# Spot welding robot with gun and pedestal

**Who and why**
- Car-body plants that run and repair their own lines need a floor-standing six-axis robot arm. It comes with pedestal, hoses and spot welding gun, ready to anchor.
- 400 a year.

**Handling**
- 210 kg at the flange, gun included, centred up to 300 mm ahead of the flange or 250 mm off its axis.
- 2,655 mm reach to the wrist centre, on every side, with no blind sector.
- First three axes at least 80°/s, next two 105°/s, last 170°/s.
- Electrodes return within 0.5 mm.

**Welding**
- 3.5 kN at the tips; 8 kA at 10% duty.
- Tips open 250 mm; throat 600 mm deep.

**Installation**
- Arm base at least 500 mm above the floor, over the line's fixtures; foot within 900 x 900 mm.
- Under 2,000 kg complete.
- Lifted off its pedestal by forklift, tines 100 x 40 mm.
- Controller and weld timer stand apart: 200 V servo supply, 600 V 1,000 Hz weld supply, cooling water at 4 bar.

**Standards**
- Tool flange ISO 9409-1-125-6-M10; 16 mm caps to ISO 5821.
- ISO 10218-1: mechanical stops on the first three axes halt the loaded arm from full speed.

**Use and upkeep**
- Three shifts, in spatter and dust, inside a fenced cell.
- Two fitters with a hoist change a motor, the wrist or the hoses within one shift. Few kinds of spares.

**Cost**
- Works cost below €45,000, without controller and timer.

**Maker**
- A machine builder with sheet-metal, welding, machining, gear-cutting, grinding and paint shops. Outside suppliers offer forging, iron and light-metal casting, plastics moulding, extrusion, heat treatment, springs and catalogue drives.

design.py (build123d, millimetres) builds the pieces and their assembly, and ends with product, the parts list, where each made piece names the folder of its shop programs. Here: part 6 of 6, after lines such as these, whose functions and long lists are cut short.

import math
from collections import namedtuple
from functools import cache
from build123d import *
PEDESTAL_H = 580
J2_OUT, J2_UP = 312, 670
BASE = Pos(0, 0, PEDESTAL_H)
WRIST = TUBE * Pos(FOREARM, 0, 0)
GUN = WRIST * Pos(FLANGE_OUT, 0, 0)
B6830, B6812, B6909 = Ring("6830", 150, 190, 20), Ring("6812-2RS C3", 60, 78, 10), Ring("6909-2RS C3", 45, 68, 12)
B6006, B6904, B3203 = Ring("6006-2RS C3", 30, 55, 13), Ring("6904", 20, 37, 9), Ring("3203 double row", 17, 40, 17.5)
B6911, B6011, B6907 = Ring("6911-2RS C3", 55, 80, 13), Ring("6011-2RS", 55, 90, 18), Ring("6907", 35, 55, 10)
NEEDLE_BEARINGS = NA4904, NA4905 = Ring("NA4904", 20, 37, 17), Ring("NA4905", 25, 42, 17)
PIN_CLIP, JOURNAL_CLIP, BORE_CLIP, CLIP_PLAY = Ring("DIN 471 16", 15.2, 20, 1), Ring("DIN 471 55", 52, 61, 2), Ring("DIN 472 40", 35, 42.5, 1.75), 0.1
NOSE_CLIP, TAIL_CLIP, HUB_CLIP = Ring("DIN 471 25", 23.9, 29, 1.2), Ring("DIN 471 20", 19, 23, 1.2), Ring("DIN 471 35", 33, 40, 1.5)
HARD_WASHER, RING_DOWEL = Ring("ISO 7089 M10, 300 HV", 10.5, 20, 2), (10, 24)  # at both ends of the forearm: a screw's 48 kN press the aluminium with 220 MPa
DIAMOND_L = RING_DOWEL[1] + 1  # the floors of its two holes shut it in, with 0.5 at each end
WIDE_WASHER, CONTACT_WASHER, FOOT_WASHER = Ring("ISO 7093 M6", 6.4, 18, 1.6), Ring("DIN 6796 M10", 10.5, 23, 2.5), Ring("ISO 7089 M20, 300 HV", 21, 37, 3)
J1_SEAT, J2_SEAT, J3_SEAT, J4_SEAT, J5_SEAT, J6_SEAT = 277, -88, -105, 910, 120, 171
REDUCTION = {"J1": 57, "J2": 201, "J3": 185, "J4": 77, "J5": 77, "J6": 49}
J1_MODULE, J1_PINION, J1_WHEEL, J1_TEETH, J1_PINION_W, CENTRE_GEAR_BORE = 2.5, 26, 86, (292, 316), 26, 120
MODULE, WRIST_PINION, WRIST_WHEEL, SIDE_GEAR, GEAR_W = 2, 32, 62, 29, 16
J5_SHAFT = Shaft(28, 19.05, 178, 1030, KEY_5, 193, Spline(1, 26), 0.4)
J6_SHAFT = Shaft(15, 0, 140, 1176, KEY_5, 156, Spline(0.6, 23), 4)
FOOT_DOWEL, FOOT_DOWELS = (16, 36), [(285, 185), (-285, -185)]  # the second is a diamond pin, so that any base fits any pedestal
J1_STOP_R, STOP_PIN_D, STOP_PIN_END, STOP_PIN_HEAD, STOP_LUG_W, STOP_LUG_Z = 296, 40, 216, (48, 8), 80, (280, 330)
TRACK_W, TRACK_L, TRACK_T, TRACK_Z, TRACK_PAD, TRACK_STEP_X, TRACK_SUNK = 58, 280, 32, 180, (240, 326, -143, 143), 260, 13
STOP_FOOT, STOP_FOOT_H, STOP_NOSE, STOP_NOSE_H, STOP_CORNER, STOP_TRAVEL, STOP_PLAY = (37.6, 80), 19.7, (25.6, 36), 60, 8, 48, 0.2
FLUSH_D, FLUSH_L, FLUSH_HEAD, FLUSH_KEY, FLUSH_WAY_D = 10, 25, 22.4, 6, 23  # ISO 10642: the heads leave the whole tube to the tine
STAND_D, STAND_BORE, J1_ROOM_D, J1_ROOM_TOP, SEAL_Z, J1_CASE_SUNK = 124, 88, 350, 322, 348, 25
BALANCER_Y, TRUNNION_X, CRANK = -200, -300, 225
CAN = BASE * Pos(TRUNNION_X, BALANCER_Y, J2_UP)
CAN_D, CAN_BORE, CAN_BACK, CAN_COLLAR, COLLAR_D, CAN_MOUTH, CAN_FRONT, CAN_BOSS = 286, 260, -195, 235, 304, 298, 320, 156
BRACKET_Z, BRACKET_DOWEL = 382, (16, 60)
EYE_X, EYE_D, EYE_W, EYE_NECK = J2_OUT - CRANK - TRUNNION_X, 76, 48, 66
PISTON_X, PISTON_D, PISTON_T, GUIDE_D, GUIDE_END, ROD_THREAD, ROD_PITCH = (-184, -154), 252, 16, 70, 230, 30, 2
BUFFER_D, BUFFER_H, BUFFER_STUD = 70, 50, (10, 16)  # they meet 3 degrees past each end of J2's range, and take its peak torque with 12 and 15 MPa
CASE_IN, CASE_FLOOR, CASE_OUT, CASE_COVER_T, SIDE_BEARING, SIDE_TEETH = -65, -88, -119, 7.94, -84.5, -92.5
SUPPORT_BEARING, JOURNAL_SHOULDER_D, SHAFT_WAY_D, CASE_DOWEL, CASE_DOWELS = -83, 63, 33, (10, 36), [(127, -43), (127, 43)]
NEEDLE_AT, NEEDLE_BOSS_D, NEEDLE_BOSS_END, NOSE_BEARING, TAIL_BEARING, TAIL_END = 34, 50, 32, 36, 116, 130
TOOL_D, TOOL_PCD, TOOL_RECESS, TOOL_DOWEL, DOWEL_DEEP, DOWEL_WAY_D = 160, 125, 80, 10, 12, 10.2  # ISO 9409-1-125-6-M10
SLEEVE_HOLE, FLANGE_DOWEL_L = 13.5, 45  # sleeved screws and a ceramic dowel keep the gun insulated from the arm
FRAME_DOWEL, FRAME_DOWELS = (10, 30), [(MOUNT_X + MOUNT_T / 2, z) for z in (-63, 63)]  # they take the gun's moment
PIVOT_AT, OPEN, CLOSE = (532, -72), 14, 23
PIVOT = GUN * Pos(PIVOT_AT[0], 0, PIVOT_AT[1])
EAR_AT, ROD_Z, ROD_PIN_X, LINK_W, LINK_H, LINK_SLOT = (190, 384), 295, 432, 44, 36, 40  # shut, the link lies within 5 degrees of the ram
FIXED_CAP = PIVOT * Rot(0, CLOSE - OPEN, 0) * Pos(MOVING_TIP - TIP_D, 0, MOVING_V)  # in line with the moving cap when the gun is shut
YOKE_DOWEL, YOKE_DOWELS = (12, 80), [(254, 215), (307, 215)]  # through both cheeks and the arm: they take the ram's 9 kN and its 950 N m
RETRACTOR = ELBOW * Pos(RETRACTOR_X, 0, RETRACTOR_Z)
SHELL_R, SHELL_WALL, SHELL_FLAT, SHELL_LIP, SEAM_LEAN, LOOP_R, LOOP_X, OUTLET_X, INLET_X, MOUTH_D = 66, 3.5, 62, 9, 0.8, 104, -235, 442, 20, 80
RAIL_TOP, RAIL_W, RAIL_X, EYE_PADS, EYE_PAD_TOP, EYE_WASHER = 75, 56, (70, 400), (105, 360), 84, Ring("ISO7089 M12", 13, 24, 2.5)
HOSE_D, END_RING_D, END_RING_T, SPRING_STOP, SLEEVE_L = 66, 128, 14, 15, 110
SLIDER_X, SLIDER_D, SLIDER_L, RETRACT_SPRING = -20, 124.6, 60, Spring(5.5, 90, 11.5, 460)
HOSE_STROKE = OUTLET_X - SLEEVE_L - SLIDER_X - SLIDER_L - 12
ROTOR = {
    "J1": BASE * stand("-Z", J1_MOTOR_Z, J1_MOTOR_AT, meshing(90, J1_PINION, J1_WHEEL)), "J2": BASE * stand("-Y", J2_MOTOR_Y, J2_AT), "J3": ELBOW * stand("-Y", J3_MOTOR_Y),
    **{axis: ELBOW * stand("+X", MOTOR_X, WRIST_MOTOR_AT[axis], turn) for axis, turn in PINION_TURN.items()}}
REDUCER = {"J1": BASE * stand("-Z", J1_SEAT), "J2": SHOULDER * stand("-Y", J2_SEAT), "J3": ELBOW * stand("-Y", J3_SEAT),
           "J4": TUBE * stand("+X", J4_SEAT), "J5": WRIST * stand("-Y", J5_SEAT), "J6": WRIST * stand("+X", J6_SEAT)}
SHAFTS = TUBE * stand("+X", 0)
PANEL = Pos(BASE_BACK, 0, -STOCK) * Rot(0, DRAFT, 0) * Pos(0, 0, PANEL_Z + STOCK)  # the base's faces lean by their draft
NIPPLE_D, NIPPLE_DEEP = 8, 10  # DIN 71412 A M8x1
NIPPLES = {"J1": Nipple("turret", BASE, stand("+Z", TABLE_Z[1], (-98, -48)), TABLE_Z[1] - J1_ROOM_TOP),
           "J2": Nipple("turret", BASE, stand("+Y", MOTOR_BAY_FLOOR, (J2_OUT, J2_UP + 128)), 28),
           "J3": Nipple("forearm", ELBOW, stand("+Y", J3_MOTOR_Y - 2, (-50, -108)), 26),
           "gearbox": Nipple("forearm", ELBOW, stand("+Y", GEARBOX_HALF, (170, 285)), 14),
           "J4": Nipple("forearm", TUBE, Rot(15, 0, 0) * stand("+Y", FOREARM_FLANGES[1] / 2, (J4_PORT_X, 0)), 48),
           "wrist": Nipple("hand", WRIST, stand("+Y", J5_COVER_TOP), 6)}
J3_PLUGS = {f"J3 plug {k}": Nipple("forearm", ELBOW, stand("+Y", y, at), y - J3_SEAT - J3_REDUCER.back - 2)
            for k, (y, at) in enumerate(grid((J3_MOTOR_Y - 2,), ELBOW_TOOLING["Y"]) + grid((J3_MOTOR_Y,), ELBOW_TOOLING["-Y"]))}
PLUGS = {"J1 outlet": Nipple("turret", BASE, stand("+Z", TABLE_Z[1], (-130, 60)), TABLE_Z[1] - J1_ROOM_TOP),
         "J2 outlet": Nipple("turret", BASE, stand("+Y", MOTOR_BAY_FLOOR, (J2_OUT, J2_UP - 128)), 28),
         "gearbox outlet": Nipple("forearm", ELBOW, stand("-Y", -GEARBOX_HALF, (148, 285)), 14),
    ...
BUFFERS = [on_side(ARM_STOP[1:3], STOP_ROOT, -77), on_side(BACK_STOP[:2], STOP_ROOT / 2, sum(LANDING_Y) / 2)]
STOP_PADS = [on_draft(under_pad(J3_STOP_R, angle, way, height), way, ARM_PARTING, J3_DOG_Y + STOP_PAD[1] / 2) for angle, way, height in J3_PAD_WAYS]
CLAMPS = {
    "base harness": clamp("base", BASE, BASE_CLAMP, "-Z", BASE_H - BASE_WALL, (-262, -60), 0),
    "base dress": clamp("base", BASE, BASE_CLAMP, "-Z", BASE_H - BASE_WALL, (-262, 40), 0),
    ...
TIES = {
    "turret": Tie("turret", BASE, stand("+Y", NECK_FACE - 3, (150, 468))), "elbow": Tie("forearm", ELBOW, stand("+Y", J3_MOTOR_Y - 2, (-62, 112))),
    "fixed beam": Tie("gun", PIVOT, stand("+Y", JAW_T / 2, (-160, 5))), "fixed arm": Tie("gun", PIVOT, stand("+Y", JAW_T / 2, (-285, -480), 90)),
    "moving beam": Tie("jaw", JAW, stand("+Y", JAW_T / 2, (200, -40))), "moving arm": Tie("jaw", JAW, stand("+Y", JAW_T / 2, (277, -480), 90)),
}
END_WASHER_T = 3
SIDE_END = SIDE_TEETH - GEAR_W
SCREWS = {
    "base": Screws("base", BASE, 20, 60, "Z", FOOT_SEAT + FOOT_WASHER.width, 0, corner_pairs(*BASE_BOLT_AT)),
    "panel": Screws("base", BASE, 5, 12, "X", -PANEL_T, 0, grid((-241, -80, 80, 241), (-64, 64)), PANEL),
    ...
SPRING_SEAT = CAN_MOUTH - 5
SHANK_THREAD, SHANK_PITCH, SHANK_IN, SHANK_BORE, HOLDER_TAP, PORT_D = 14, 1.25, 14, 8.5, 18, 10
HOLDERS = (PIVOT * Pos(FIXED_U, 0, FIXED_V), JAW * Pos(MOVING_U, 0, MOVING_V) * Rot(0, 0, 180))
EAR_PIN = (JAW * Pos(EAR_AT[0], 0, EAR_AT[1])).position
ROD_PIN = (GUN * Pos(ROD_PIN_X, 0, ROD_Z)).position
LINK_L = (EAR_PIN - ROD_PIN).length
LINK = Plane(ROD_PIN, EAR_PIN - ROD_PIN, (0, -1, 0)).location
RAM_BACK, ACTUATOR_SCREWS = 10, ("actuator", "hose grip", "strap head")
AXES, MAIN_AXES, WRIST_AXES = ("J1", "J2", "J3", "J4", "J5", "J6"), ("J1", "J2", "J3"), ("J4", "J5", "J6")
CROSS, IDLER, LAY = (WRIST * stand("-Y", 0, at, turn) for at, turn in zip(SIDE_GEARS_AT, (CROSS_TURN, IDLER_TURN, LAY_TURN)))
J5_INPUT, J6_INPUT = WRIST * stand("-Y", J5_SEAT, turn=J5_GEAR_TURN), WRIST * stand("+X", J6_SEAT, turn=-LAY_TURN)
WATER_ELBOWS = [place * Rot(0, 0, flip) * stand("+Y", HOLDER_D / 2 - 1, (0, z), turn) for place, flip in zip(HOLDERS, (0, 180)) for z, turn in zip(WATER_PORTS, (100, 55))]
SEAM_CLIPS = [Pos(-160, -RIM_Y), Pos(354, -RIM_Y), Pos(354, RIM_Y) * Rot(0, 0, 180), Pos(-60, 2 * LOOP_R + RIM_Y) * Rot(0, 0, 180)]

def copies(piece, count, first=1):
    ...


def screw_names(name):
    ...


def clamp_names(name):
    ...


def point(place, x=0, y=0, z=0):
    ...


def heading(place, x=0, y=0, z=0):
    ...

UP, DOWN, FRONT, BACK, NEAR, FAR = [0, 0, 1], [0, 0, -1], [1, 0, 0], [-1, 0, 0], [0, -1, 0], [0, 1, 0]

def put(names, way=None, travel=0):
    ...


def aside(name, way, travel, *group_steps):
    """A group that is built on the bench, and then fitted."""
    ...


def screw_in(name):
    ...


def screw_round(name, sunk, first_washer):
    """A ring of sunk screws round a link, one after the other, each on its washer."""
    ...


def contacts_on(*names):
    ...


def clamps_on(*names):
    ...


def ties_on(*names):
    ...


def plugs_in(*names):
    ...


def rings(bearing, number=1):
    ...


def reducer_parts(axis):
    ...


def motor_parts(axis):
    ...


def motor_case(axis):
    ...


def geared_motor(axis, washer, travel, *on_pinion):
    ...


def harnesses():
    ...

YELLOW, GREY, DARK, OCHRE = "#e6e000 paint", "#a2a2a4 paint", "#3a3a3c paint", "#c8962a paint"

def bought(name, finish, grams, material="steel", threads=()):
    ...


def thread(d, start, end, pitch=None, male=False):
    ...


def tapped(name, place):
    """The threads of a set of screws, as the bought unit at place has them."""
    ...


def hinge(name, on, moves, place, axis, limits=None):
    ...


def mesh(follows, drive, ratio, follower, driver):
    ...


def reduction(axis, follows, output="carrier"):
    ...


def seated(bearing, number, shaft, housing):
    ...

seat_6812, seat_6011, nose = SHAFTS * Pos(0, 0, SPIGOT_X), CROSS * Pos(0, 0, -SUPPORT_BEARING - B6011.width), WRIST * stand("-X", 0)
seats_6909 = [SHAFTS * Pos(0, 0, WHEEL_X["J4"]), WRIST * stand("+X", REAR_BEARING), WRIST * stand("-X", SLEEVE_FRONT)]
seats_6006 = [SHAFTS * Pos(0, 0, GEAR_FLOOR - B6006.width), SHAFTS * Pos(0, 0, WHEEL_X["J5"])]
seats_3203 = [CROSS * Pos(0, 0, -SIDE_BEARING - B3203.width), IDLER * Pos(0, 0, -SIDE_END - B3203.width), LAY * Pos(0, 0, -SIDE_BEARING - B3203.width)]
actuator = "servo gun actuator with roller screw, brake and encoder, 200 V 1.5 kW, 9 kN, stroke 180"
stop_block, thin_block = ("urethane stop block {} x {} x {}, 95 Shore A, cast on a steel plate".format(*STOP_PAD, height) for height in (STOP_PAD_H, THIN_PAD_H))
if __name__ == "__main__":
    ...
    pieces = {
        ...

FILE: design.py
        "J6 bevel pinion": bought("lapped mitre gear m2.5 z19, case-hardened, on a shank with a splined socket", "steel", 470),
        "J6 bevel shaft": bought("lapped mitre gear m2.5 z19, case-hardened, on a splined shaft", "steel", 290, threads=[thread(6, (0, 0, -SIDE_END - 1), (0, 0, -SIDE_END - 18))]),
        "Lock nut": bought("self-locking shaft nut M45x1.5", "steel", 120, threads=[thread(B6909.bore, (0, 0, 0), (0, 0, 10), 1.5)]),
        "Key 5x5": bought("parallel key DIN6885 A 5 x 5 x 16, steel 42CrMo4", "steel", 3), "Key 8x7": bought("parallel key DIN6885 A 8 x 7 x 32, steel C45", "steel", 13),
        **{f"End washer {d}": bought(f"shaft end washer {d} x {END_WASHER_T}", "steel", grams) for d, grams in ((48, 41), (34, 20), (24, 10))},
        "Bush 40": bought("wrapped bush 40 x 44 x 20, PTFE-lined bronze", "bronze", 42, "bronze"), "Ram bush": bought("wrapped bush 36 x 40 x 30, PTFE-lined bronze", "bronze", 57, "bronze"),
        "Link bush": bought("insulating flanged bush 16 x 18 x 12, fibre-filled polyamide", "black plastic", 1, "PA6-GF30"),
        "Pivot washer": bought("insulating thrust washer 40 x 100 x 2, phenolic laminate", "#5a3a22 plastic", 24, "phenolic laminate"),
        "Rod eye": bought("rod end 40 with lined bore, M30x2", "blackened steel", 1500, threads=[thread(ROD_THREAD, (-EYE_NECK, 0, 0), (-25, 0, 0), 2)]),
        "Flange dowel": bought(f"zirconia dowel pin {TOOL_DOWEL} m6 x {FLANGE_DOWEL_L}", "white plastic", 21, "ceramic"),
        **{f"{place} dowel": bought(f"hardened dowel pin ISO 8734, {d} m6 x {length}", "ground steel", grams)
           for place, (d, length), grams in (("Bracket", BRACKET_DOWEL, 94), ("Case", CASE_DOWEL, 22), ("Foot", FOOT_DOWEL, 56), ("Frame", FRAME_DOWEL, 18),
                                             ("Yoke", YOKE_DOWEL, 71))},
        "Ring dowel": bought(f"hardened diamond locating pin, shank {RING_DOWEL[0]} m6, head {RING_DOWEL[0]} f7, {DIAMOND_L} long", "ground steel", 12),
        "Foot diamond pin": bought(f"hardened diamond locating pin, shank {FOOT_DOWEL[0]} m6, head {FOOT_DOWEL[0]} f7, {FOOT_DOWEL[1]} long", "ground steel", 43),
        "Screw sleeve": bought("insulating sleeve for M10, glass epoxy", "#c8d0a0 plastic", 4, "FR4"),
        **{f"{kind} washer": bought(f"washer {ring.code}", "zinc steel", grams)
           for kind, ring, grams in (("Wide", WIDE_WASHER, 2.8), ("Contact", CONTACT_WASHER, 6.4), ("Foot", FOOT_WASHER, 17), ("Hard", HARD_WASHER, 3.6))},
        "Rail nut": bought("self-locking nut ISO 10511 M6", "zinc steel", 2, threads=[thread(6, (0, 0, 0), (0, 0, 6))]),
        "Link pin": bought(f"hardened hinge pin 16 m6 x {LINK_W} with two circlip grooves", "ground steel", 82),
        **{f"{place} circlip": bought(f"circlip {ring.code} x {ring.width}", "blackened steel", grams, "spring steel") | {"flexible": True}
           for place, ring, grams in (("Pin", PIN_CLIP, 1), ("Bore", BORE_CLIP, 5), ("Journal", JOURNAL_CLIP, 11), ("Nose", NOSE_CLIP, 1.9), ("Tail", TAIL_CLIP, 1.3), ("Hub", HUB_CLIP, 4))},
        "Panel socket": bought("heavy-duty connector, bulkhead housing 16B with a frame for four modules", GREY, 230, "aluminium"),
        "Power socket": bought("heavy-duty connector, bulkhead housing 24B, three modules of 4 x 40 A and three of 8 x 16 A", GREY, 340, "aluminium"),
        "Power plug": bought("heavy-duty hood plug 24B on the controller's cable", GREY, 560, "aluminium"),
        "Supply plug": bought("heavy-duty hood plug 16B on the controller's cable", GREY, 430, "aluminium"),
        "Battery box": bought("encoder battery case with 4 D cells, 6 V, and a resettable fuse of 0.1 A in each of its seven outlets", "black plastic", 700, "ABS"),
        "Water bulkhead": bought("bulkhead hose fitting M20x1.5", "brass", 90, "brass", [thread(20, (0, 0, 16), (0, 0, 0), 1.5, True)]),
        "Bulkhead nut": bought("bulkhead nut M20x1.5", "brass", 15, "brass", [thread(20, (0, 0, 0), (0, 0, 6), 1.5)]),
        "Tool socket": bought("end effector connector box with cap, 24 V", "#262628 paint", 900, "aluminium"),
        "Electrode cap": bought("electrode cap ISO 5821 F 16 x 20, CuCrZr", "copper", 24, "copper"),
        **{f"{side} cooling tube": bought("PTFE tube 6 x 1, cut to length", "white plastic", grams, "PTFE") | {"flexible": True} for side, grams in (("Fixed", 10), ("Moving", 12))},
        "Tube bung": bought("bored bung, EPDM, for tube 6 in a bore of 12.7", "black rubber", 2, "rubber"),
        "Holder plug": bought("screw plug M14x1.25", "brass", 11, "brass", [thread(SHANK_THREAD, (0, 0, -10), (0, 0, 0), SHANK_PITCH, True)]),
        "Water elbow": bought("swivel push-in elbow M10x1 for hose 8", "brass", 30, "brass", [thread(10, (0, 0, -7), (0, 0, 1), 1, True)]),
        "Actuator": bought(actuator, "#4a4c46 paint", 13000, "aluminium", [hole for name in ACTUATOR_SCREWS for hole in tapped(name, GUN)]),
        "Actuator ram": bought(actuator, "steel", 3000),

        "Transformer": bought("water-cooled inverter weld transformer 90 kVA, 600 V to 11 V, 1000 Hz, with rectifier, thermostat and current coil", GREY, 26000, "aluminium",
                              [hole for name in ("transformer", "busbar head", "shunt head") for hole in tapped(name, GUN)]),
        "Grease nipple": bought("conical grease nipple M8x1", "zinc steel", 4, threads=[thread(NIPPLE_D, (0, 0, -5.5), (0, 0, 0), 1, True)]),
        "Grease plug": bought("screw plug DIN 906 M8x1", "zinc steel", 2, threads=[thread(NIPPLE_D, (0, 0, -8), (0, 0, 0), 1, True)]),
        "Buffer": bought(f"urethane stop buffer {BUFFER_D} x {BUFFER_H} with stud M{BUFFER_STUD[0]}", "#d8c828 rubber", 300, "rubber", [thread(BUFFER_STUD[0], (0, 0, -BUFFER_STUD[1]), (0, 0, 0), male=True)]),
        "Stop pad": bought(stop_block, "#d8c828 rubber", 160, "rubber"), "Stop pad plate": bought(stop_block, "zinc steel", 150),
        "Thin stop pad": bought(thin_block, "#d8c828 rubber", 70, "rubber"), "Thin stop pad plate": bought(thin_block, "zinc steel", 150),
        "Tie mount": bought("screw-on cable tie mount, polyamide", "black plastic", 4, "PA6"),
        "Seam clip": bought("spring steel edge clip 60 long, for 6 mm", "zinc steel", 9) | {"flexible": True},
        # the eyes lift the retractor alone
        "Lifting eye": bought("eye bolt DIN 580 M12", GREY, 180, threads=[thread(12, (0, 0, -20), (0, 0, 0), male=True)]), "Eye nut": {"bought": "ISO4032 M12"},
        "Eye washer": {"bought": EYE_WASHER[0]},
        **{f"Screw M{s.d}x{s.length}": {"bought": f"ISO4762 M{s.d}x{s.length}"} for s in SCREWS.values()},
        f"Screw M{FLUSH_D}x{FLUSH_L}": {"bought": f"ISO10642 M{FLUSH_D}x{FLUSH_L}"},
    }

    balancer_springs, foot_pins = ["Inner spring-1", "Middle spring-1", "Outer spring-1"], ["Foot dowel-1", "Foot diamond pin-1"]
    bodies = {
        "base": ["Base-1"],
        "stop slider": ["Stop slider-1"],
        "turret": ["Turret-1", "J1 reducer case-1", "J2 reducer case-1", rings(B6830)[1], "Pipe seal-1", *motor_case("J1"), *motor_case("J2"), "Balancer bracket-1",
                   *copies("Bracket dowel", 2), "Far trunnion-1", "Near trunnion-1", "Stop pin-1", rings(B6911)[1]],
        "J1 centre gear": ["Centre gear-1", "J1 reducer input gear-1", "Key 8x7-1", rings(B6830)[0]],
        "J1 rotor": ["Main motor rotor-1", "J1 pinion-1", "End washer 48-1", rings(B6911)[0], "Journal circlip-2"],
        "J2 rotor": ["Main motor rotor-2", "J2 reducer input gear-1"],
        "lower arm": ["Lower arm-1", "J2 reducer carrier-1", "J3 reducer carrier-1", "Crank pin-1", "Foot clamp plate-1", "Head clamp plate-1", *copies("Buffer", 2),
                      "Stop pad-1", "Stop pad plate-1", "Thin stop pad-1", "Thin stop pad plate-1"],
        "can": ["Balancer can-1", "Balancer cover-1", *copies("Bush 40", 4), *balancer_springs],
        "balancer rod": ["Balancer rod-1", "Balancer piston-1", "Rod eye-1"],
        "forearm": ["Elbow housing-1", "Forearm-1", "J3 reducer case-1", "J4 reducer case-1", *(name for axis in AXES[2:] for name in motor_case(axis)), rings(B6006)[1], rings(B6812)[1],
                    "Shaft seal-1", "Wave spring-1", "Motor cover-1", "Tool socket-1", "Elbow clamp plate-1", "Retractor saddle-1", "Lower shell-1", "Upper shell-1", *copies("Seam clip", 4), *copies("Lifting eye", 2), *copies("Eye nut", 2),
                    *copies("Eye washer", 2), *copies("Hose bush", 2), *copies("Wide washer", 4), *copies("Rail nut", 4), *copies("Hard washer", 12), "Ring dowel-1"],
        "hose slider": [*copies("Hose slider", 2), "Retractor spring-1"],
        "J3 rotor": ["Main motor rotor-3", "J3 reducer input gear-1"],
        **{f"{axis} rotor": [f"Wrist motor rotor-{k}", f"{axis} pinion-1", f"End washer 34-{k}"] for k, axis in enumerate(WRIST_AXES, 1)},
        "J4 shaft": ["J4 shaft-1", "J4 wheel-1", "J4 reducer input gear-1", "Key 8x7-2", rings(B6812)[0], rings(B6909)[1]],
        "wrist": ["Wrist body-1", "Bearing sleeve-1", "J4 reducer carrier-1", "J5 reducer carrier-1", rings(B6909, 2)[1], rings(B6909, 3)[1], rings(B3203)[1], rings(B6011)[0],
                  rings(NA4904)[1], "Outer spacer-1", "Bore circlip-1", "Journal circlip-1", *copies("Hard washer", 12, 13), "Ring dowel-2"],
        "J5 shaft": ["J5 shaft-1", "J5 wheel-1", "Key 5x5-1", "Shaft bush-1", rings(B6909)[0], rings(B6006, 2)[1]],
        "J5 bevel": ["J5 bevel pinion-1", "Lock nut-1", "J5 shim-1", *copies("Bearing 6909 inner ring", 2, 2), rings(NA4905)[1], rings(B6904)[1], "Nose shim-1"],
        "J5 input": ["J5 reducer input gear-1", "J5 bevel gear-1", "Key 5x5-3"],
        "J6 shaft": ["J6 shaft-1", "J6 wheel-1", "Key 5x5-2", *copies("Bearing 6006 inner ring", 2)],
        "J6 bevel": ["J6 bevel pinion-1", rings(NA4905)[0], rings(B6904)[0], "Nose circlip-1", "Tail circlip-1"],
        "hand": ["Tilt housing-1", "J5 reducer case-1", "J6 reducer case-1", "J5 cover-1", "Gear case-1", "Gear case cover-1", "Idler pin-1", "End washer 24-2",
                 rings(B6011)[1], rings(B3203, 2)[0], rings(B3203, 3)[1], rings(NA4904, 2)[1], "Outer spacer-2", "Bore circlip-2", *copies("Case dowel", 2), rings(B6907)[1]],
        "J6 cross shaft": ["J6 bevel shaft-1", "J6 shim-1", "End washer 24-1", rings(B3203)[0], rings(NA4904)[0], "Inner spacer-1"],
        "J6 side gear": ["Side gear-1"],
        "J6 idler": ["Idler gear-1", rings(B3203, 2)[1]],
        "J6 lay shaft": ["J6 bevel shaft-2", "Side gear-2", "J6 shim-2", "End washer 24-3", rings(B3203, 3)[0], rings(NA4904, 2)[0], "Inner spacer-2"],
        "J6 input": ["J6 reducer input gear-1", "J6 bevel gear-1", rings(B6907)[0], "Hub circlip-1"],
        "gun": ["Tool flange-1", "J6 reducer carrier-1", "Flange dowel-1", "Insulating disc-1", "Tool adapter-1", "Gun mount-1", "Near side plate-1", "Far side plate-1", "Fixed arm-1", "Pivot pin-1",
                "Pivot bush-1", "Pivot washer-1", *copies("Arm spacer", 4), "Holder cap-1", "Fixed holder-1", "Holder plug-1", *copies("Water elbow", 2), "Fixed shank-1", "Electrode cap-1",
                "Actuator yoke-1", "Actuator-1", "Transformer-1", *copies("Busbar", 2), "Conductor block-1", "Hose grip-1", "Grip cap-1", *copies("Ram bush", 2), "Fixed cooling tube-1", "Tube bung-1",
                *copies("Screw sleeve", 6), "Insulating ring-1", "Pressure ring-1", *copies("Frame dowel", 4), "Side rib-1", *copies("Yoke dowel", 2), "Shunt-1", *copies("Contact washer", 6)],
        "jaw": ["Moving arm-1", "Pivot bush-2", *copies("Link bush", 2), "Holder cap-2", "Moving holder-1", "Holder plug-2", *copies("Water elbow", 2, 3), "Moving shank-1", "Electrode cap-2",
                "Moving cooling tube-1", "Tube bung-2", "Shunt post-1", *copies("Contact washer", 4, 7)],
        "ram": ["Actuator ram-1"],
        "gun link": ["Gun link-1", *copies("Link pin", 2), *copies("Pin circlip", 4)],
    }
    for name, screws in SCREWS.items():
        bodies[screws.body] += screw_names(name)
    for name, held in CLAMPS.items():
        bodies[held.body] += clamp_names(name)
    for ring in (name for axis in AXES for name in reducer_parts(axis)[3:]):
        next((names for names in bodies.values() if ring.replace(" O-ring", "") in names), bodies["base"]).append(ring)
    for piece, places in (("Grease nipple", NIPPLES), ("Grease plug", PLUGS), ("Tie mount", TIES)):
        for name, at in zip(copies(piece, len(places)), places.values()):
            bodies[at.body].append(name)

    joins = [
        ["Pedestal column-1", "Pedestal foot-1", "weld"], ["Pedestal top-1", "Pedestal column-1", "weld"],  # MAG fillet welds
        *[[name, f"Pedestal {other}-1", "weld"] for name in copies("Pedestal gusset", 4) for other in ("foot", "column")],
        *[[name, "Pedestal top-1", "press"] for name in foot_pins],
        ["Cable pipe-1", "Base-1", "press"], ["Pipe seal-1", "Turret-1", "press"], ["Idler pin-1", "Gear case-1", "press"], ["Flange dowel-1", "Tool flange-1", "press"],
        *[[name, "Turret-1", "press"] for name in copies("Bracket dowel", 2)], *[[name, "Tilt housing-1", "press"] for name in copies("Case dowel", 2)],
        ["Ring dowel-1", "Elbow housing-1", "press"], ["Ring dowel-2", "J4 reducer carrier-1", "press"], ["Stop pin-1", "Turret-1", "press"],
        ["Stop pad-1", "Stop pad plate-1", "glue"], ["Thin stop pad-1", "Thin stop pad plate-1", "glue"],  # bonded by their maker
        ["Shaft seal-1", "Forearm-1", "press"], ["Shaft bush-1", "J5 shaft-1", "press"], ["Bearing sleeve-1", "Wrist body-1", "press"],
        # Rings that turn are 0.01 tight; those that stand are a push fit, held by shoulders, lock nut or circlip
        *seated(B6830, 1, "Centre gear-1", "Turret-1"), *seated(B6911, 1, "J1 pinion-1", "Turret-1"),
        *seated(NA4905, 1, "J6 bevel pinion-1", "J5 bevel pinion-1"), *seated(B6904, 1, "J6 bevel pinion-1", "J5 bevel pinion-1"),
        *seated(NA4904, 1, "J6 bevel shaft-1", "Wrist body-1"), *seated(NA4904, 2, "J6 bevel shaft-2", "Gear case-1"),
        *seated(B6006, 1, "J6 wheel-1", "Elbow housing-1"), *seated(B6006, 2, "J6 wheel-1", "J5 wheel-1"),
        *seated(B6812, 1, "J4 wheel-1", "Forearm-1"), *seated(B6011, 1, "Wrist body-1", "Gear case-1"), *seated(B6907, 1, "J6 bevel gear-1", "Tilt housing-1"),
        *seated(B6909, 1, "J5 wheel-1", "J4 wheel-1"), *seated(B6909, 2, "J5 bevel pinion-1", "Bearing sleeve-1"), *seated(B6909, 3, "J5 bevel pinion-1", "Bearing sleeve-1"),
        *seated(B3203, 1, "J6 bevel shaft-1", "Wrist body-1"), *seated(B3203, 2, "Idler pin-1", "Idler gear-1"), *seated(B3203, 3, "J6 bevel shaft-2", "Gear case-1"),
        *[[key, seat, "press"] for key, seat in zip(copies("Key 5x5", 3), ("J5 shaft-1", "J6 shaft-1", "J5 reducer input gear-1"))],  # keys are a tap fit, shut in by their hubs
        *[[key, seat, "press"] for key, seat in zip(copies("Key 8x7", 2), ("J1 reducer input gear-1", "J4 shaft-1"))],
        *[[f"{axis} wheel-1", f"{axis} shaft-1", "press"] for axis in WRIST_AXES],
        ["J5 bevel gear-1", "J5 reducer input gear-1", "press"], ["J6 bevel gear-1", "J6 reducer input gear-1", "press"],
        *[[name, seat, "press"] for name, seat in zip(copies("Bush 40", 4), ["Balancer can-1"] * 2 + ["Balancer cover-1"] * 2)],
        ["Pivot bush-1", "Fixed arm-1", "press"], ["Pivot bush-2", "Moving arm-1", "press"], *[[name, "Moving arm-1", "press"] for name in copies("Link bush", 2)],
        *[[name, "Actuator yoke-1", "press"] for name in (*copies("Ram bush", 2), *copies("Yoke dowel", 2))], *[[name, "Gun mount-1", "press"] for name in copies("Frame dowel", 4)],
        ["Fixed shank-1", "Fixed holder-1", "press"],
        *[[f"Tube bung-{k}", f"{side} {other}-1", "press"] for k, side in enumerate(("Fixed", "Moving"), 1) for other in ("holder", "cooling tube")],
        *[[name, "Gun link-1", "press"] for name in copies("Link pin", 2)], ["Electrode cap-1", "Fixed shank-1", "press"], ["Electrode cap-2", "Moving shank-1", "press"],
        *[[clip, pin, "snap"] for clip, pin in zip(copies("Pin circlip", 4), copies("Link pin", 2) * 2)],
        ["Bore circlip-1", "Wrist body-1", "snap"], ["Bore circlip-2", "Gear case-1", "snap"], ["Journal circlip-1", "Wrist body-1", "snap"],
        ["Journal circlip-2", "J1 pinion-1", "snap"], ["Nose circlip-1", "J6 bevel pinion-1", "snap"], ["Tail circlip-1", "J6 bevel pinion-1", "snap"],
        ["Hub circlip-1", "J6 bevel gear-1", "snap"],
        ["Power plug-1", "Power socket-1", "press"], ["Supply plug-1", "Panel socket-1", "press"],  # plugged in, and latched by the housing's levers
        *[[name, f"{half} shell-1", "clamp"] for name in copies("Seam clip", 4) for half in ("Lower", "Upper")],
        ["Fixed holder-1", "Holder cap-1", "clamp"], ["Moving holder-1", "Holder cap-2", "clamp"],
    ]

    balancer_stroke = math.hypot(J2_OUT - TRUNNION_X - CRANK * math.cos(math.radians(76)), CRANK * math.sin(math.radians(76))) - EYE_X
    shut_ear = (PIVOT * Rot(0, CLOSE - OPEN, 0) * Pos(EAR_AT[0], 0, EAR_AT[1])).position - ROD_PIN
    joints = [
        hinge("J1", "base", "turret", BASE * Pos(0, 0, J1_SEAT), UP, [-180, 180]),
        hinge("J2", "turret", "lower arm", REDUCER["J2"], FAR, [-60, 76]),
        hinge("J3", "lower arm", "forearm", REDUCER["J3"], NEAR, [-79, 170]),  # against the lower arm; with J2's range, the forearm rises to 230 above level
        hinge("J4", "forearm", "wrist", REDUCER["J4"], FRONT, [-360, 360]),
        hinge("J5", "wrist", "hand", WRIST, NEAR, [-125, 125]),
        hinge("J6", "hand", "gun", REDUCER["J6"], FRONT, [-360, 360]),
        hinge("gun", "gun", "jaw", PIVOT, FAR, [0, CLOSE]),
        {"name": "ram", "type": "slide", "on": "gun", "moves": "ram", "at": list(ROD_PIN), "axis": FRONT, "range": [0, math.ceil(shut_ear.X - math.sqrt(LINK_L**2 - shut_ear.Z**2))]},
        hinge("gun link", "ram", "gun link", LINK, FAR, [0, 30]),
        hinge("balancer swing", "turret", "can", CAN, FAR, [-22, 22]),
        {"name": "balancer stroke", "type": "slide", "on": "can", "moves": "balancer rod", "at": point(CAN, CAN_MOUTH), "axis": FRONT, "range": [0, math.ceil(balancer_stroke)]},
        {"name": "hose", "type": "slide", "on": "forearm", "moves": "hose slider", "at": point(RETRACTOR, SLIDER_X), "axis": FRONT, "range": [0, HOSE_STROKE]},
        {"name": "J1 stop", "type": "slide", "on": "base", "moves": "stop slider", "at": point(BASE, J1_STOP_R, 0, TRACK_Z), "axis": FAR, "range": [-STOP_TRAVEL, STOP_TRAVEL]},
        hinge("J1 centre gear", "turret", "J1 centre gear", BASE * Pos(0, 0, J1_ROOM_TOP), UP),
        hinge("J1 rotor", "turret", "J1 rotor", ROTOR["J1"], UP), hinge("J2 rotor", "turret", "J2 rotor", ROTOR["J2"], FAR), hinge("J3 rotor", "forearm", "J3 rotor", ROTOR["J3"], FAR),
        *[hinge(f"{axis} rotor", "forearm", f"{axis} rotor", ROTOR[axis], FRONT) for axis in WRIST_AXES],
        hinge("J4 shaft", "forearm", "J4 shaft", seat_6812, FRONT), hinge("J5 shaft", "forearm", "J5 shaft", seats_6909[0], FRONT), hinge("J6 shaft", "forearm", "J6 shaft", seats_6006[0], FRONT),
        hinge("J5 bevel", "wrist", "J5 bevel", seats_6909[1], FRONT), hinge("J6 bevel", "wrist", "J6 bevel", WRIST * Pos(-NOSE_BEARING, 0, 0), FRONT),
        hinge("J6 side gear", "hand", "J6 side gear", CROSS * Pos(0, 0, -SIDE_TEETH), FAR),
        hinge("J5 input", "wrist", "J5 input", J5_INPUT, FAR), hinge("J6 input", "hand", "J6 input", J6_INPUT, FRONT),
        hinge("J6 cross shaft", "wrist", "J6 cross shaft", seats_3203[0], FAR), hinge("J6 idler", "hand", "J6 idler", seats_3203[1], FAR), hinge("J6 lay shaft", "hand", "J6 lay shaft", seats_3203[2], FAR),
    ]
    for joint in joints[:len(AXES)]:
        joint["after"] = {axis: 0 for axis in (*AXES, "gun") if axis != joint["name"]}
    # J5 folds right back only once the J6 drive has turned the gun across; upright, the gun would meet the forearm at about 90
    joints[AXES.index("J5")]["after"] = dict.fromkeys((*AXES[:4], "gun"), 0) | {"J6 cross shaft": -90 * REDUCTION["J6"]}
    couples = [
        reduction("J1", "J1 centre gear"), reduction("J2", "J2 rotor"), reduction("J3", "J3 rotor"), reduction("J4", "J4 shaft"), reduction("J5", "J5 input", "case"), reduction("J6", "J6 input"),
        mesh("J1 rotor", "J1 centre gear", -J1_WHEEL / J1_PINION, "J1 pinion-1", "Centre gear-1"),
        mesh("J5 bevel", "J5 input", 1, "J5 bevel pinion-1", "J5 bevel gear-1"),
        mesh("J6 lay shaft", "J6 input", 1, "J6 bevel shaft-2", "J6 bevel gear-1"), mesh("J6 idler", "J6 lay shaft", -1, "Idler gear-1", "Side gear-2"),
        mesh("J6 side gear", "J6 idler", -1, "Side gear-1", "Idler gear-1"), mesh("J6 bevel", "J6 cross shaft", -1, "J6 bevel pinion-1", "J6 bevel shaft-1"),
        *[mesh(f"{axis} rotor", f"{axis} shaft", -WRIST_WHEEL / WRIST_PINION, f"{axis} pinion-1", f"{axis} wheel-1") for axis in WRIST_AXES],
    ]
    loops = [
        {"between": ["balancer rod", "lower arm"], "at": point(CAN, EYE_X), "axis": FAR}, {"between": ["gun link", "jaw"], "at": list(EAR_PIN), "axis": FAR},
        {"between": ["J5 shaft", "J5 bevel"], "at": point(SHAFTS, J5_SHAFT.d / 2 - 1, 0, J5_SHAFT.end - 12), "axis": FRONT},
        {"between": ["J6 shaft", "J6 bevel"], "at": point(SHAFTS, J6_SHAFT.d / 2 - 1, 0, J6_SHAFT.end - 12), "axis": FRONT},
        {"between": ["J6 cross shaft", "J6 side gear"], "at": point(CROSS, B3203.bore / 2 - 1, 0, -SIDE_TEETH), "axis": FAR},
    ]

    def electrode(number, side):
        place, cap = HOLDERS[number - 1], (FIXED_CAP, HOLDERS[1])[number - 1]
        return [*aside(f"{side} electrode", NEAR, 40, put(f"{side.title()} holder-1"), put(f"{side.title()} shank-1", heading(place, 1), 40),
                       put(f"{side.title()} cooling tube-1") | {"in_place": "threaded"}, put(f"Tube bung-{number}", heading(place, z=1), 130), put(f"Holder plug-{number}", heading(place, z=1), 20),
                       put(copies("Water elbow", 2, 2 * number - 1), FAR, 20), put(f"Electrode cap-{number}", heading(cap, 1), 20)),
                put(f"Holder cap-{number}", NEAR, 40), screw_in(f"{side} cap")]

    def bevel_shaft_in(number, name, travel):
        """The needle bearing's inner ring comes with the shaft."""
        inner, outer = rings(NA4904, number)
        return [put(outer, NEAR, 90), put(f"Outer spacer-{number}", NEAR, 75), put(rings(B3203, 2 * number - 1), NEAR, 60), put(f"Bore circlip-{number}", NEAR, 40),
                *aside(f"{name} shaft", FAR, travel, put(f"J6 bevel shaft-{number}"), put(inner, NEAR, 80), put(f"Inner spacer-{number}", NEAR, 65), put(f"J6 shim-{number}", NEAR, 50))]

    robot = [  # built on an open stand, so that the screws and clamps inside the base are reached from below
        put("Base-1"), put("Cable pipe-1", UP, 60), put(copies("Fork pocket", 2), NEAR, 40), screw_in("near pockets"), put(copies("Fork pocket", 2, 3), FAR, 40), screw_in("far pockets"),
        put("Stop slider-1", UP, 20), put("Stop track-1", UP, 70), screw_in("stop track"),
        *aside("turret", UP, 200, put("Turret-1"), put("Stop pin-1", UP, 120), put("Pipe seal-1", DOWN, 100), *ties_on("turret"), *plugs_in("J1 outlet", "J2 outlet"), put(copies("Bracket dowel", 2), NEAR, 40),
               *aside("J1 gearing", DOWN, 100, put(reducer_parts("J1")), put("Key 8x7-1", FRONT, 20), put("Centre gear-1", UP, 100), put(rings(B6830), UP, 80)), screw_in("J1 case")),
        screw_in("J1 carrier"), *clamps_on("base harness", "base dress"), screw_in("earth"), screw_in("weld earth"),
        *geared_motor("J1", "End washer 48-1", 220, put(rings(B6911), UP, 150), put("Journal circlip-2", UP, 140)), *clamps_on("table"),
        put(reducer_parts("J2"), NEAR, 120), screw_in("J2 case"), put(motor_parts("J2"), FAR, 120), screw_in("J2 motor"),
        *aside("lower arm", NEAR, 250, put("Lower arm-1"), *(put(name, heading(place, z=1), 20) for name, place in zip(copies("Buffer", 2), BUFFERS)),
               *(step for k, (name, place) in enumerate(zip(("Stop pad", "Thin stop pad"), STOP_PADS), 1)
                 for step in (put([f"{name} plate-1", f"{name}-1"], heading(place, z=1), 15), screw_in(f"stop pad {k}")))),
        screw_in("J2 carrier"),
        *aside("balancer", BACK, 500, put("Balancer rod-1"), put("Balancer piston-1", BACK, 50), put(balancer_springs, FRONT, 540),  # closed in a press
               *aside("balancer cover", FRONT, 150, put("Balancer cover-1"), put("Bush 40-3", FRONT, 30), put("Bush 40-4", BACK, 30)), put("Rod eye-1", FRONT, 40),
               put("Balancer can-1", BACK, 500), screw_in("can"), put("Bush 40-1", NEAR, 30), put("Bush 40-2", FAR, 30)),
        put("Far trunnion-1", FAR, 80), screw_in("far trunnion"), put("Crank pin-1", NEAR, 150), screw_in("crank pin"),
        put("Balancer bracket-1", NEAR, 50), screw_in("bracket"), put("Near trunnion-1", NEAR, 80), screw_in("near trunnion"),
        *aside("elbow", FAR, 120, put("Elbow housing-1"), *ties_on("elbow"), *plugs_in("gearbox outlet", *J3_PLUGS), put(reducer_parts("J3"), NEAR, 120), screw_in("J3 case"),
               put(motor_parts("J3"), FAR, 200), screw_in("J3 motor")),
        screw_in("J3 carrier"),
        put("Ring dowel-1", FRONT, 20),
        # Each bearing is pressed onto its wheel on the bench; the shafts are then nested in the forearm, with a slotted plate between the wheels.
        *aside("forearm", FRONT, 130, put("Forearm-1"), *plugs_in("J4 outlet"), put("Shaft seal-1", FRONT, 100), put("Wave spring-1", BACK, 20),
               *aside("outer shaft", BACK, 760, put("J4 shaft-1"), put("Key 8x7-2", FAR, 10), put("J4 wheel-1", BACK, 60), put(rings(B6812), FRONT, 760)),
               *aside("middle shaft", BACK, 860, put("J5 shaft-1"), put("Shaft bush-1", FRONT, 20), put("Key 5x5-1", FAR, 10), put("J5 wheel-1", BACK, 60), put(rings(B6909), FRONT, 860)),
               *aside("inner shaft", BACK, 1100, put("J6 shaft-1"), put("Key 5x5-2", FAR, 10), put("J6 wheel-1", BACK, 60), put(rings(B6006, 2), FRONT, 1100), put(rings(B6006), BACK, 20))),
        *screw_round("forearm", 6, 1), *(step for k, axis in enumerate(WRIST_AXES, 1) for step in geared_motor(axis, f"End washer 34-{k}", 120)),
        put(reducer_parts("J4"), FRONT, 380), screw_in("J4 case"), put("Ring dowel-2", FRONT, 20),
        *aside("wrist", FRONT, 300, put("Wrist body-1"), *plugs_in("wrist outlet"), *bevel_shaft_in(1, "cross", 200),
               *aside("sleeve", BACK, 300, put("Bearing sleeve-1"), put(rings(B6909, 2), BACK, 40), put(rings(B6909, 3), FRONT, 20), put("J5 shim-1", FRONT, 20), put("J5 bevel pinion-1", FRONT, 250),
                      put("Lock nut-1", BACK, 30), put("Nose shim-1", FRONT, 110),
                      *aside("nose", FRONT, 110, put("J6 bevel pinion-1"), put(rings(NA4905), BACK, 100), put("Nose circlip-1", BACK, 85), put(rings(B6904), BACK, 20), put("Tail circlip-1", BACK, 10)))),
        *screw_round("J4 carrier", 18, 13), *aside("tilt housing", FAR, 200, put("Tilt housing-1"), *plugs_in("J6 outlet")),
        *aside("J5 gearing", FAR, 120, put(reducer_parts("J5")), put("Key 5x5-3", heading(J5_INPUT, 1), 10), put("J5 bevel gear-1", NEAR, 40)),
        screw_in("J5 carrier"), screw_in("J5 case"), put("J5 cover-1", FAR, 30), screw_in("J5 cover"),
        put(copies("Case dowel", 2), NEAR, 20),
        *aside("gear case", NEAR, 120, put("Gear case-1"), put("Idler pin-1", NEAR, 60), *bevel_shaft_in(2, "lay", 90)),
        put(rings(B6011), NEAR, 50), put("Journal circlip-1", NEAR, 40), screw_in("gear case"), put(copies("Side gear", 2), NEAR, 40),
        *aside("idler", NEAR, 40, put("Idler gear-1"), put(rings(B3203, 2), NEAR, 25)), put(copies("End washer 24", 3), NEAR, 20), screw_in("cross gear"), screw_in("idler"), screw_in("lay gear"),
        put("Gear case cover-1", NEAR, 20), screw_in("case cover"), *plugs_in("gear case inlet"),
        *aside("J6 gearing", FRONT, 60, put(reducer_parts("J6")), *aside("last mitre gear", BACK, 40, put("J6 bevel gear-1"), put(rings(B6907), FRONT, 25), put("Hub circlip-1", FRONT, 15))),
        screw_in("J6 case"), put("Tool flange-1", FRONT, 20), screw_in("J6 carrier"), put("Flange dowel-1", FRONT, 20), put("Insulating disc-1", FRONT, 50), put("Tool adapter-1", FRONT, 40),
        *aside("gun mount", FRONT, 20, put("Gun mount-1"), put(copies("Frame dowel", 2), FAR, 20), put(copies("Frame dowel", 2, 3), NEAR, 20), screw_in("strap foot")),
        put(copies("Screw sleeve", 6), FRONT, 50), put("Insulating ring-1", FRONT, 10), put("Pressure ring-1", FRONT, 10), screw_in("gun"),
        *aside("gun", FAR, 150, put("Far side plate-1"), put("Transformer-1", FAR, 20), screw_in("transformer"), put("Pivot pin-1", NEAR, 20), screw_in("far pivot"), put(copies("Arm spacer", 2), NEAR, 20),
               *aside("fixed arm", NEAR, 150, put("Fixed arm-1"), *ties_on("fixed beam", "fixed arm"), put("Pivot bush-1", FAR, 40), *electrode(1, "fixed"), put("Actuator yoke-1", UP, 70),
                      put(copies("Yoke dowel", 2), NEAR, 90), screw_in("yoke"), put("Ram bush-1", BACK, 100), put("Ram bush-2", BACK, 50),
                      put(["Actuator-1", "Actuator ram-1"], BACK, 230), screw_in("actuator"), screw_in("strap head")),
               screw_in("far jaw"), put("Conductor block-1", FAR, 70), *(put(leaf, BACK, 150) for leaf in copies("Busbar", 2)), *contacts_on("busbar foot", "busbar head"),
               put("Pivot washer-1", NEAR, 90),
               *aside("moving arm", NEAR, 120, put("Moving arm-1"), *ties_on("moving beam", "moving arm"), put("Pivot bush-2", NEAR, 40), put("Link bush-1", NEAR, 40), put("Link bush-2", FAR, 40),
                      *electrode(2, "moving"), put("Shunt post-1", FAR, 20), *contacts_on("shunt post")),
               put("Shunt-1", FAR, 100), *contacts_on("shunt head", "shunt foot"),
               put("Gun link-1", heading(LINK, y=1), 120), put(copies("Link pin", 2), NEAR, 55),
               put(copies("Pin circlip", 2), heading(LINK, z=1), 8), put(copies("Pin circlip", 2, 3), heading(LINK, z=-1), 8)),
        screw_in("far frame"), put(copies("Arm spacer", 2, 3), NEAR, 20), *aside("near side", NEAR, 30, put("Near side plate-1"), put("Side rib-1", NEAR, 10), screw_in("side rib")),
        screw_in("near jaw"), screw_in("near frame"), screw_in("near pivot"),
        put("Foot clamp plate-1", NEAR, 20), screw_in("foot plate"), put("Head clamp plate-1", NEAR, 20), screw_in("head plate"), put("Elbow clamp plate-1", NEAR, 20), screw_in("elbow plate"),
        *clamps_on("arm foot", "arm head", "elbow side"), put("Tool socket-1", FAR, 20), screw_in("tool socket"), put("Motor cover-1", UP, 200), screw_in("motor cover"), screw_in("cover side"),
        put("Retractor saddle-1", UP, 20), screw_in("saddle"),
        *clamps_on("wall front", "wall rear", "bracket", "dress foot", "dress head", "elbow top"),
        put("Hose grip-1", UP, 20), put("Grip cap-1", UP, 40), screw_in("hose grip"),  # caps and clamps are tightened once their hoses lie in them
        put("Lower shell-1", UP, 20), put(copies("Wide washer", 4), UP, 80), screw_in("rail"), put(copies("Rail nut", 4), DOWN, 15), put("Hose bush-2", UP, 80),
        *aside("hose return", UP, 80, put("Hose bush-1"), put("Retractor spring-1", BACK, 120),
               *aside("slider", BACK, 20, put("Hose slider-2"), put("Hose slider-1", UP, 20), screw_in("slider 1"), screw_in("slider 2"))),
        *aside("upper shell", UP, 80, put("Upper shell-1"), put(copies("Lifting eye", 2), UP, 30), put(copies("Eye washer", 2), DOWN, 30), put(copies("Eye nut", 2), DOWN, 30)),
        *[put(name, heading(place, y=-1), 15) for name, place in zip(copies("Seam clip", 4), SEAM_CLIPS)],
        *[put(name, heading(at.place, z=1), 15) for name, at in zip(copies("Grease nipple", len(NIPPLES)), NIPPLES.values())],
        *aside("panel", BACK, 120, put("Connector panel-1"), put(["Power socket-1", *copies("Panel socket", 3), "Battery box-1", *copies("Water bulkhead", 2)], heading(PANEL, -1), 80),
               screw_in("sockets"), screw_in("battery"), put(copies("Bulkhead nut", 2), heading(PANEL, 1), 40)),
        screw_in("panel"), put(["Power plug-1", "Supply plug-1"], heading(PANEL, -1), 30),
    ]
    order = [
        put("Pedestal foot-1"), put("Pedestal column-1", UP, 50), put(copies("Pedestal gusset", 4), UP, PEDESTAL_H), put("Pedestal top-1", UP, 50), put(foot_pins, UP, 30),
        *aside("robot", UP, 100, *robot),
        *({"put": [name for name, (_, y) in zip(names, SCREWS["base"].points) if y * side > 0], "path": [[0, 0, 70], [0, side * 400, 0]]}
          for names in (copies("Foot washer", 8), screw_names("base")) for side in (-1, 1)),
    ]

    product = {
        "name": "Six-axis spot welding robot, 210 kg, with X-type servo gun",
        "yearly": 400,
        "pieces": pieces, "bodies": bodies, "joins": joins, "joints": joints, "couples": couples, "loops": loops, "order": order,
        "stops": [{"joint": "gun", "at": CLOSE, "between": copies("Electrode cap", 2)}],
        "followers": [{"joint": "J1 stop", "between": ["Stop slider-1", "Stop pin-1"], "pushed": True}],
        "slings": [["Shunt-1", "gun", "jaw"]],
        "springs": [{"copy": name, "from": ["can", point(CAN, SPRING_SEAT)], "to": ["balancer rod", point(CAN, PISTON_X[1])]} for name in balancer_springs]
                   + [{"copy": "Retractor spring-1", "from": ["hose slider", point(RETRACTOR, SLIDER_X + SLIDER_L)], "to": ["forearm", point(RETRACTOR, OUTLET_X - SPRING_STOP)]}],
        # The J6 motor turns with J4 too. J2's torques are the motor's alone, without the balancer's
        "drives": [*[{"joint": axis, "by": motor_parts(axis)[:2], "rated": rated, "peak": peak, "speed": speed, "brake": True} | {"J5": {"with": "J4"}, "J6": {"with": "J5"}}.get(axis, {})
                     for axis, rated, peak, speed in (
            ("J1", 4800, 12000, 95), ("J2", 5100, 12700, 90), ("J3", 4500, 11200, 95), ("J4", 1400, 3500, 120), ("J5", 1380, 3400, 120), ("J6", 780, 1950, 190))],
            {"joint": "gun", "by": ["Actuator-1", "Actuator ram-1"], "rated": 1600, "peak": 3200, "speed": 50, "brake": True}],
        "tools": [{"on": "Tool flange-1", "at": point(GUN), "payload_kg": 210}],  # the gun is part of this load, not carried besides it
        "harnesses": harnesses(),
        "mounted": ["Pedestal foot-1"], "stands": False,  # anchored to the floor of a fenced cell, which guards its moving links
        "spec": {"grams": 1700000, "volts": 200, "mates": [["Tool flange-1", "PCD 125"]],
                 "flows": [{"of": "water", "bar": 4, "in": point(inlet, 20, 0, 16), "out": point(outlet, 20, 0, 16), "bore": 4} for inlet, outlet in zip(WATER_ELBOWS[::2], WATER_ELBOWS[1::2])]},
        "show": [
            *({"move": dict(zip(AXES, pose), gun=gun), "seconds": seconds}
              for pose in ((-30, 22, -8, 20, 28, -25), (25, -12, 14, -25, -20, 45)) for gun, seconds in ((0, 1.3), (CLOSE, 0.6), (0, 0.6))),
            {"move": dict.fromkeys((*AXES, "gun"), 0), "seconds": 1},
        ],
    }
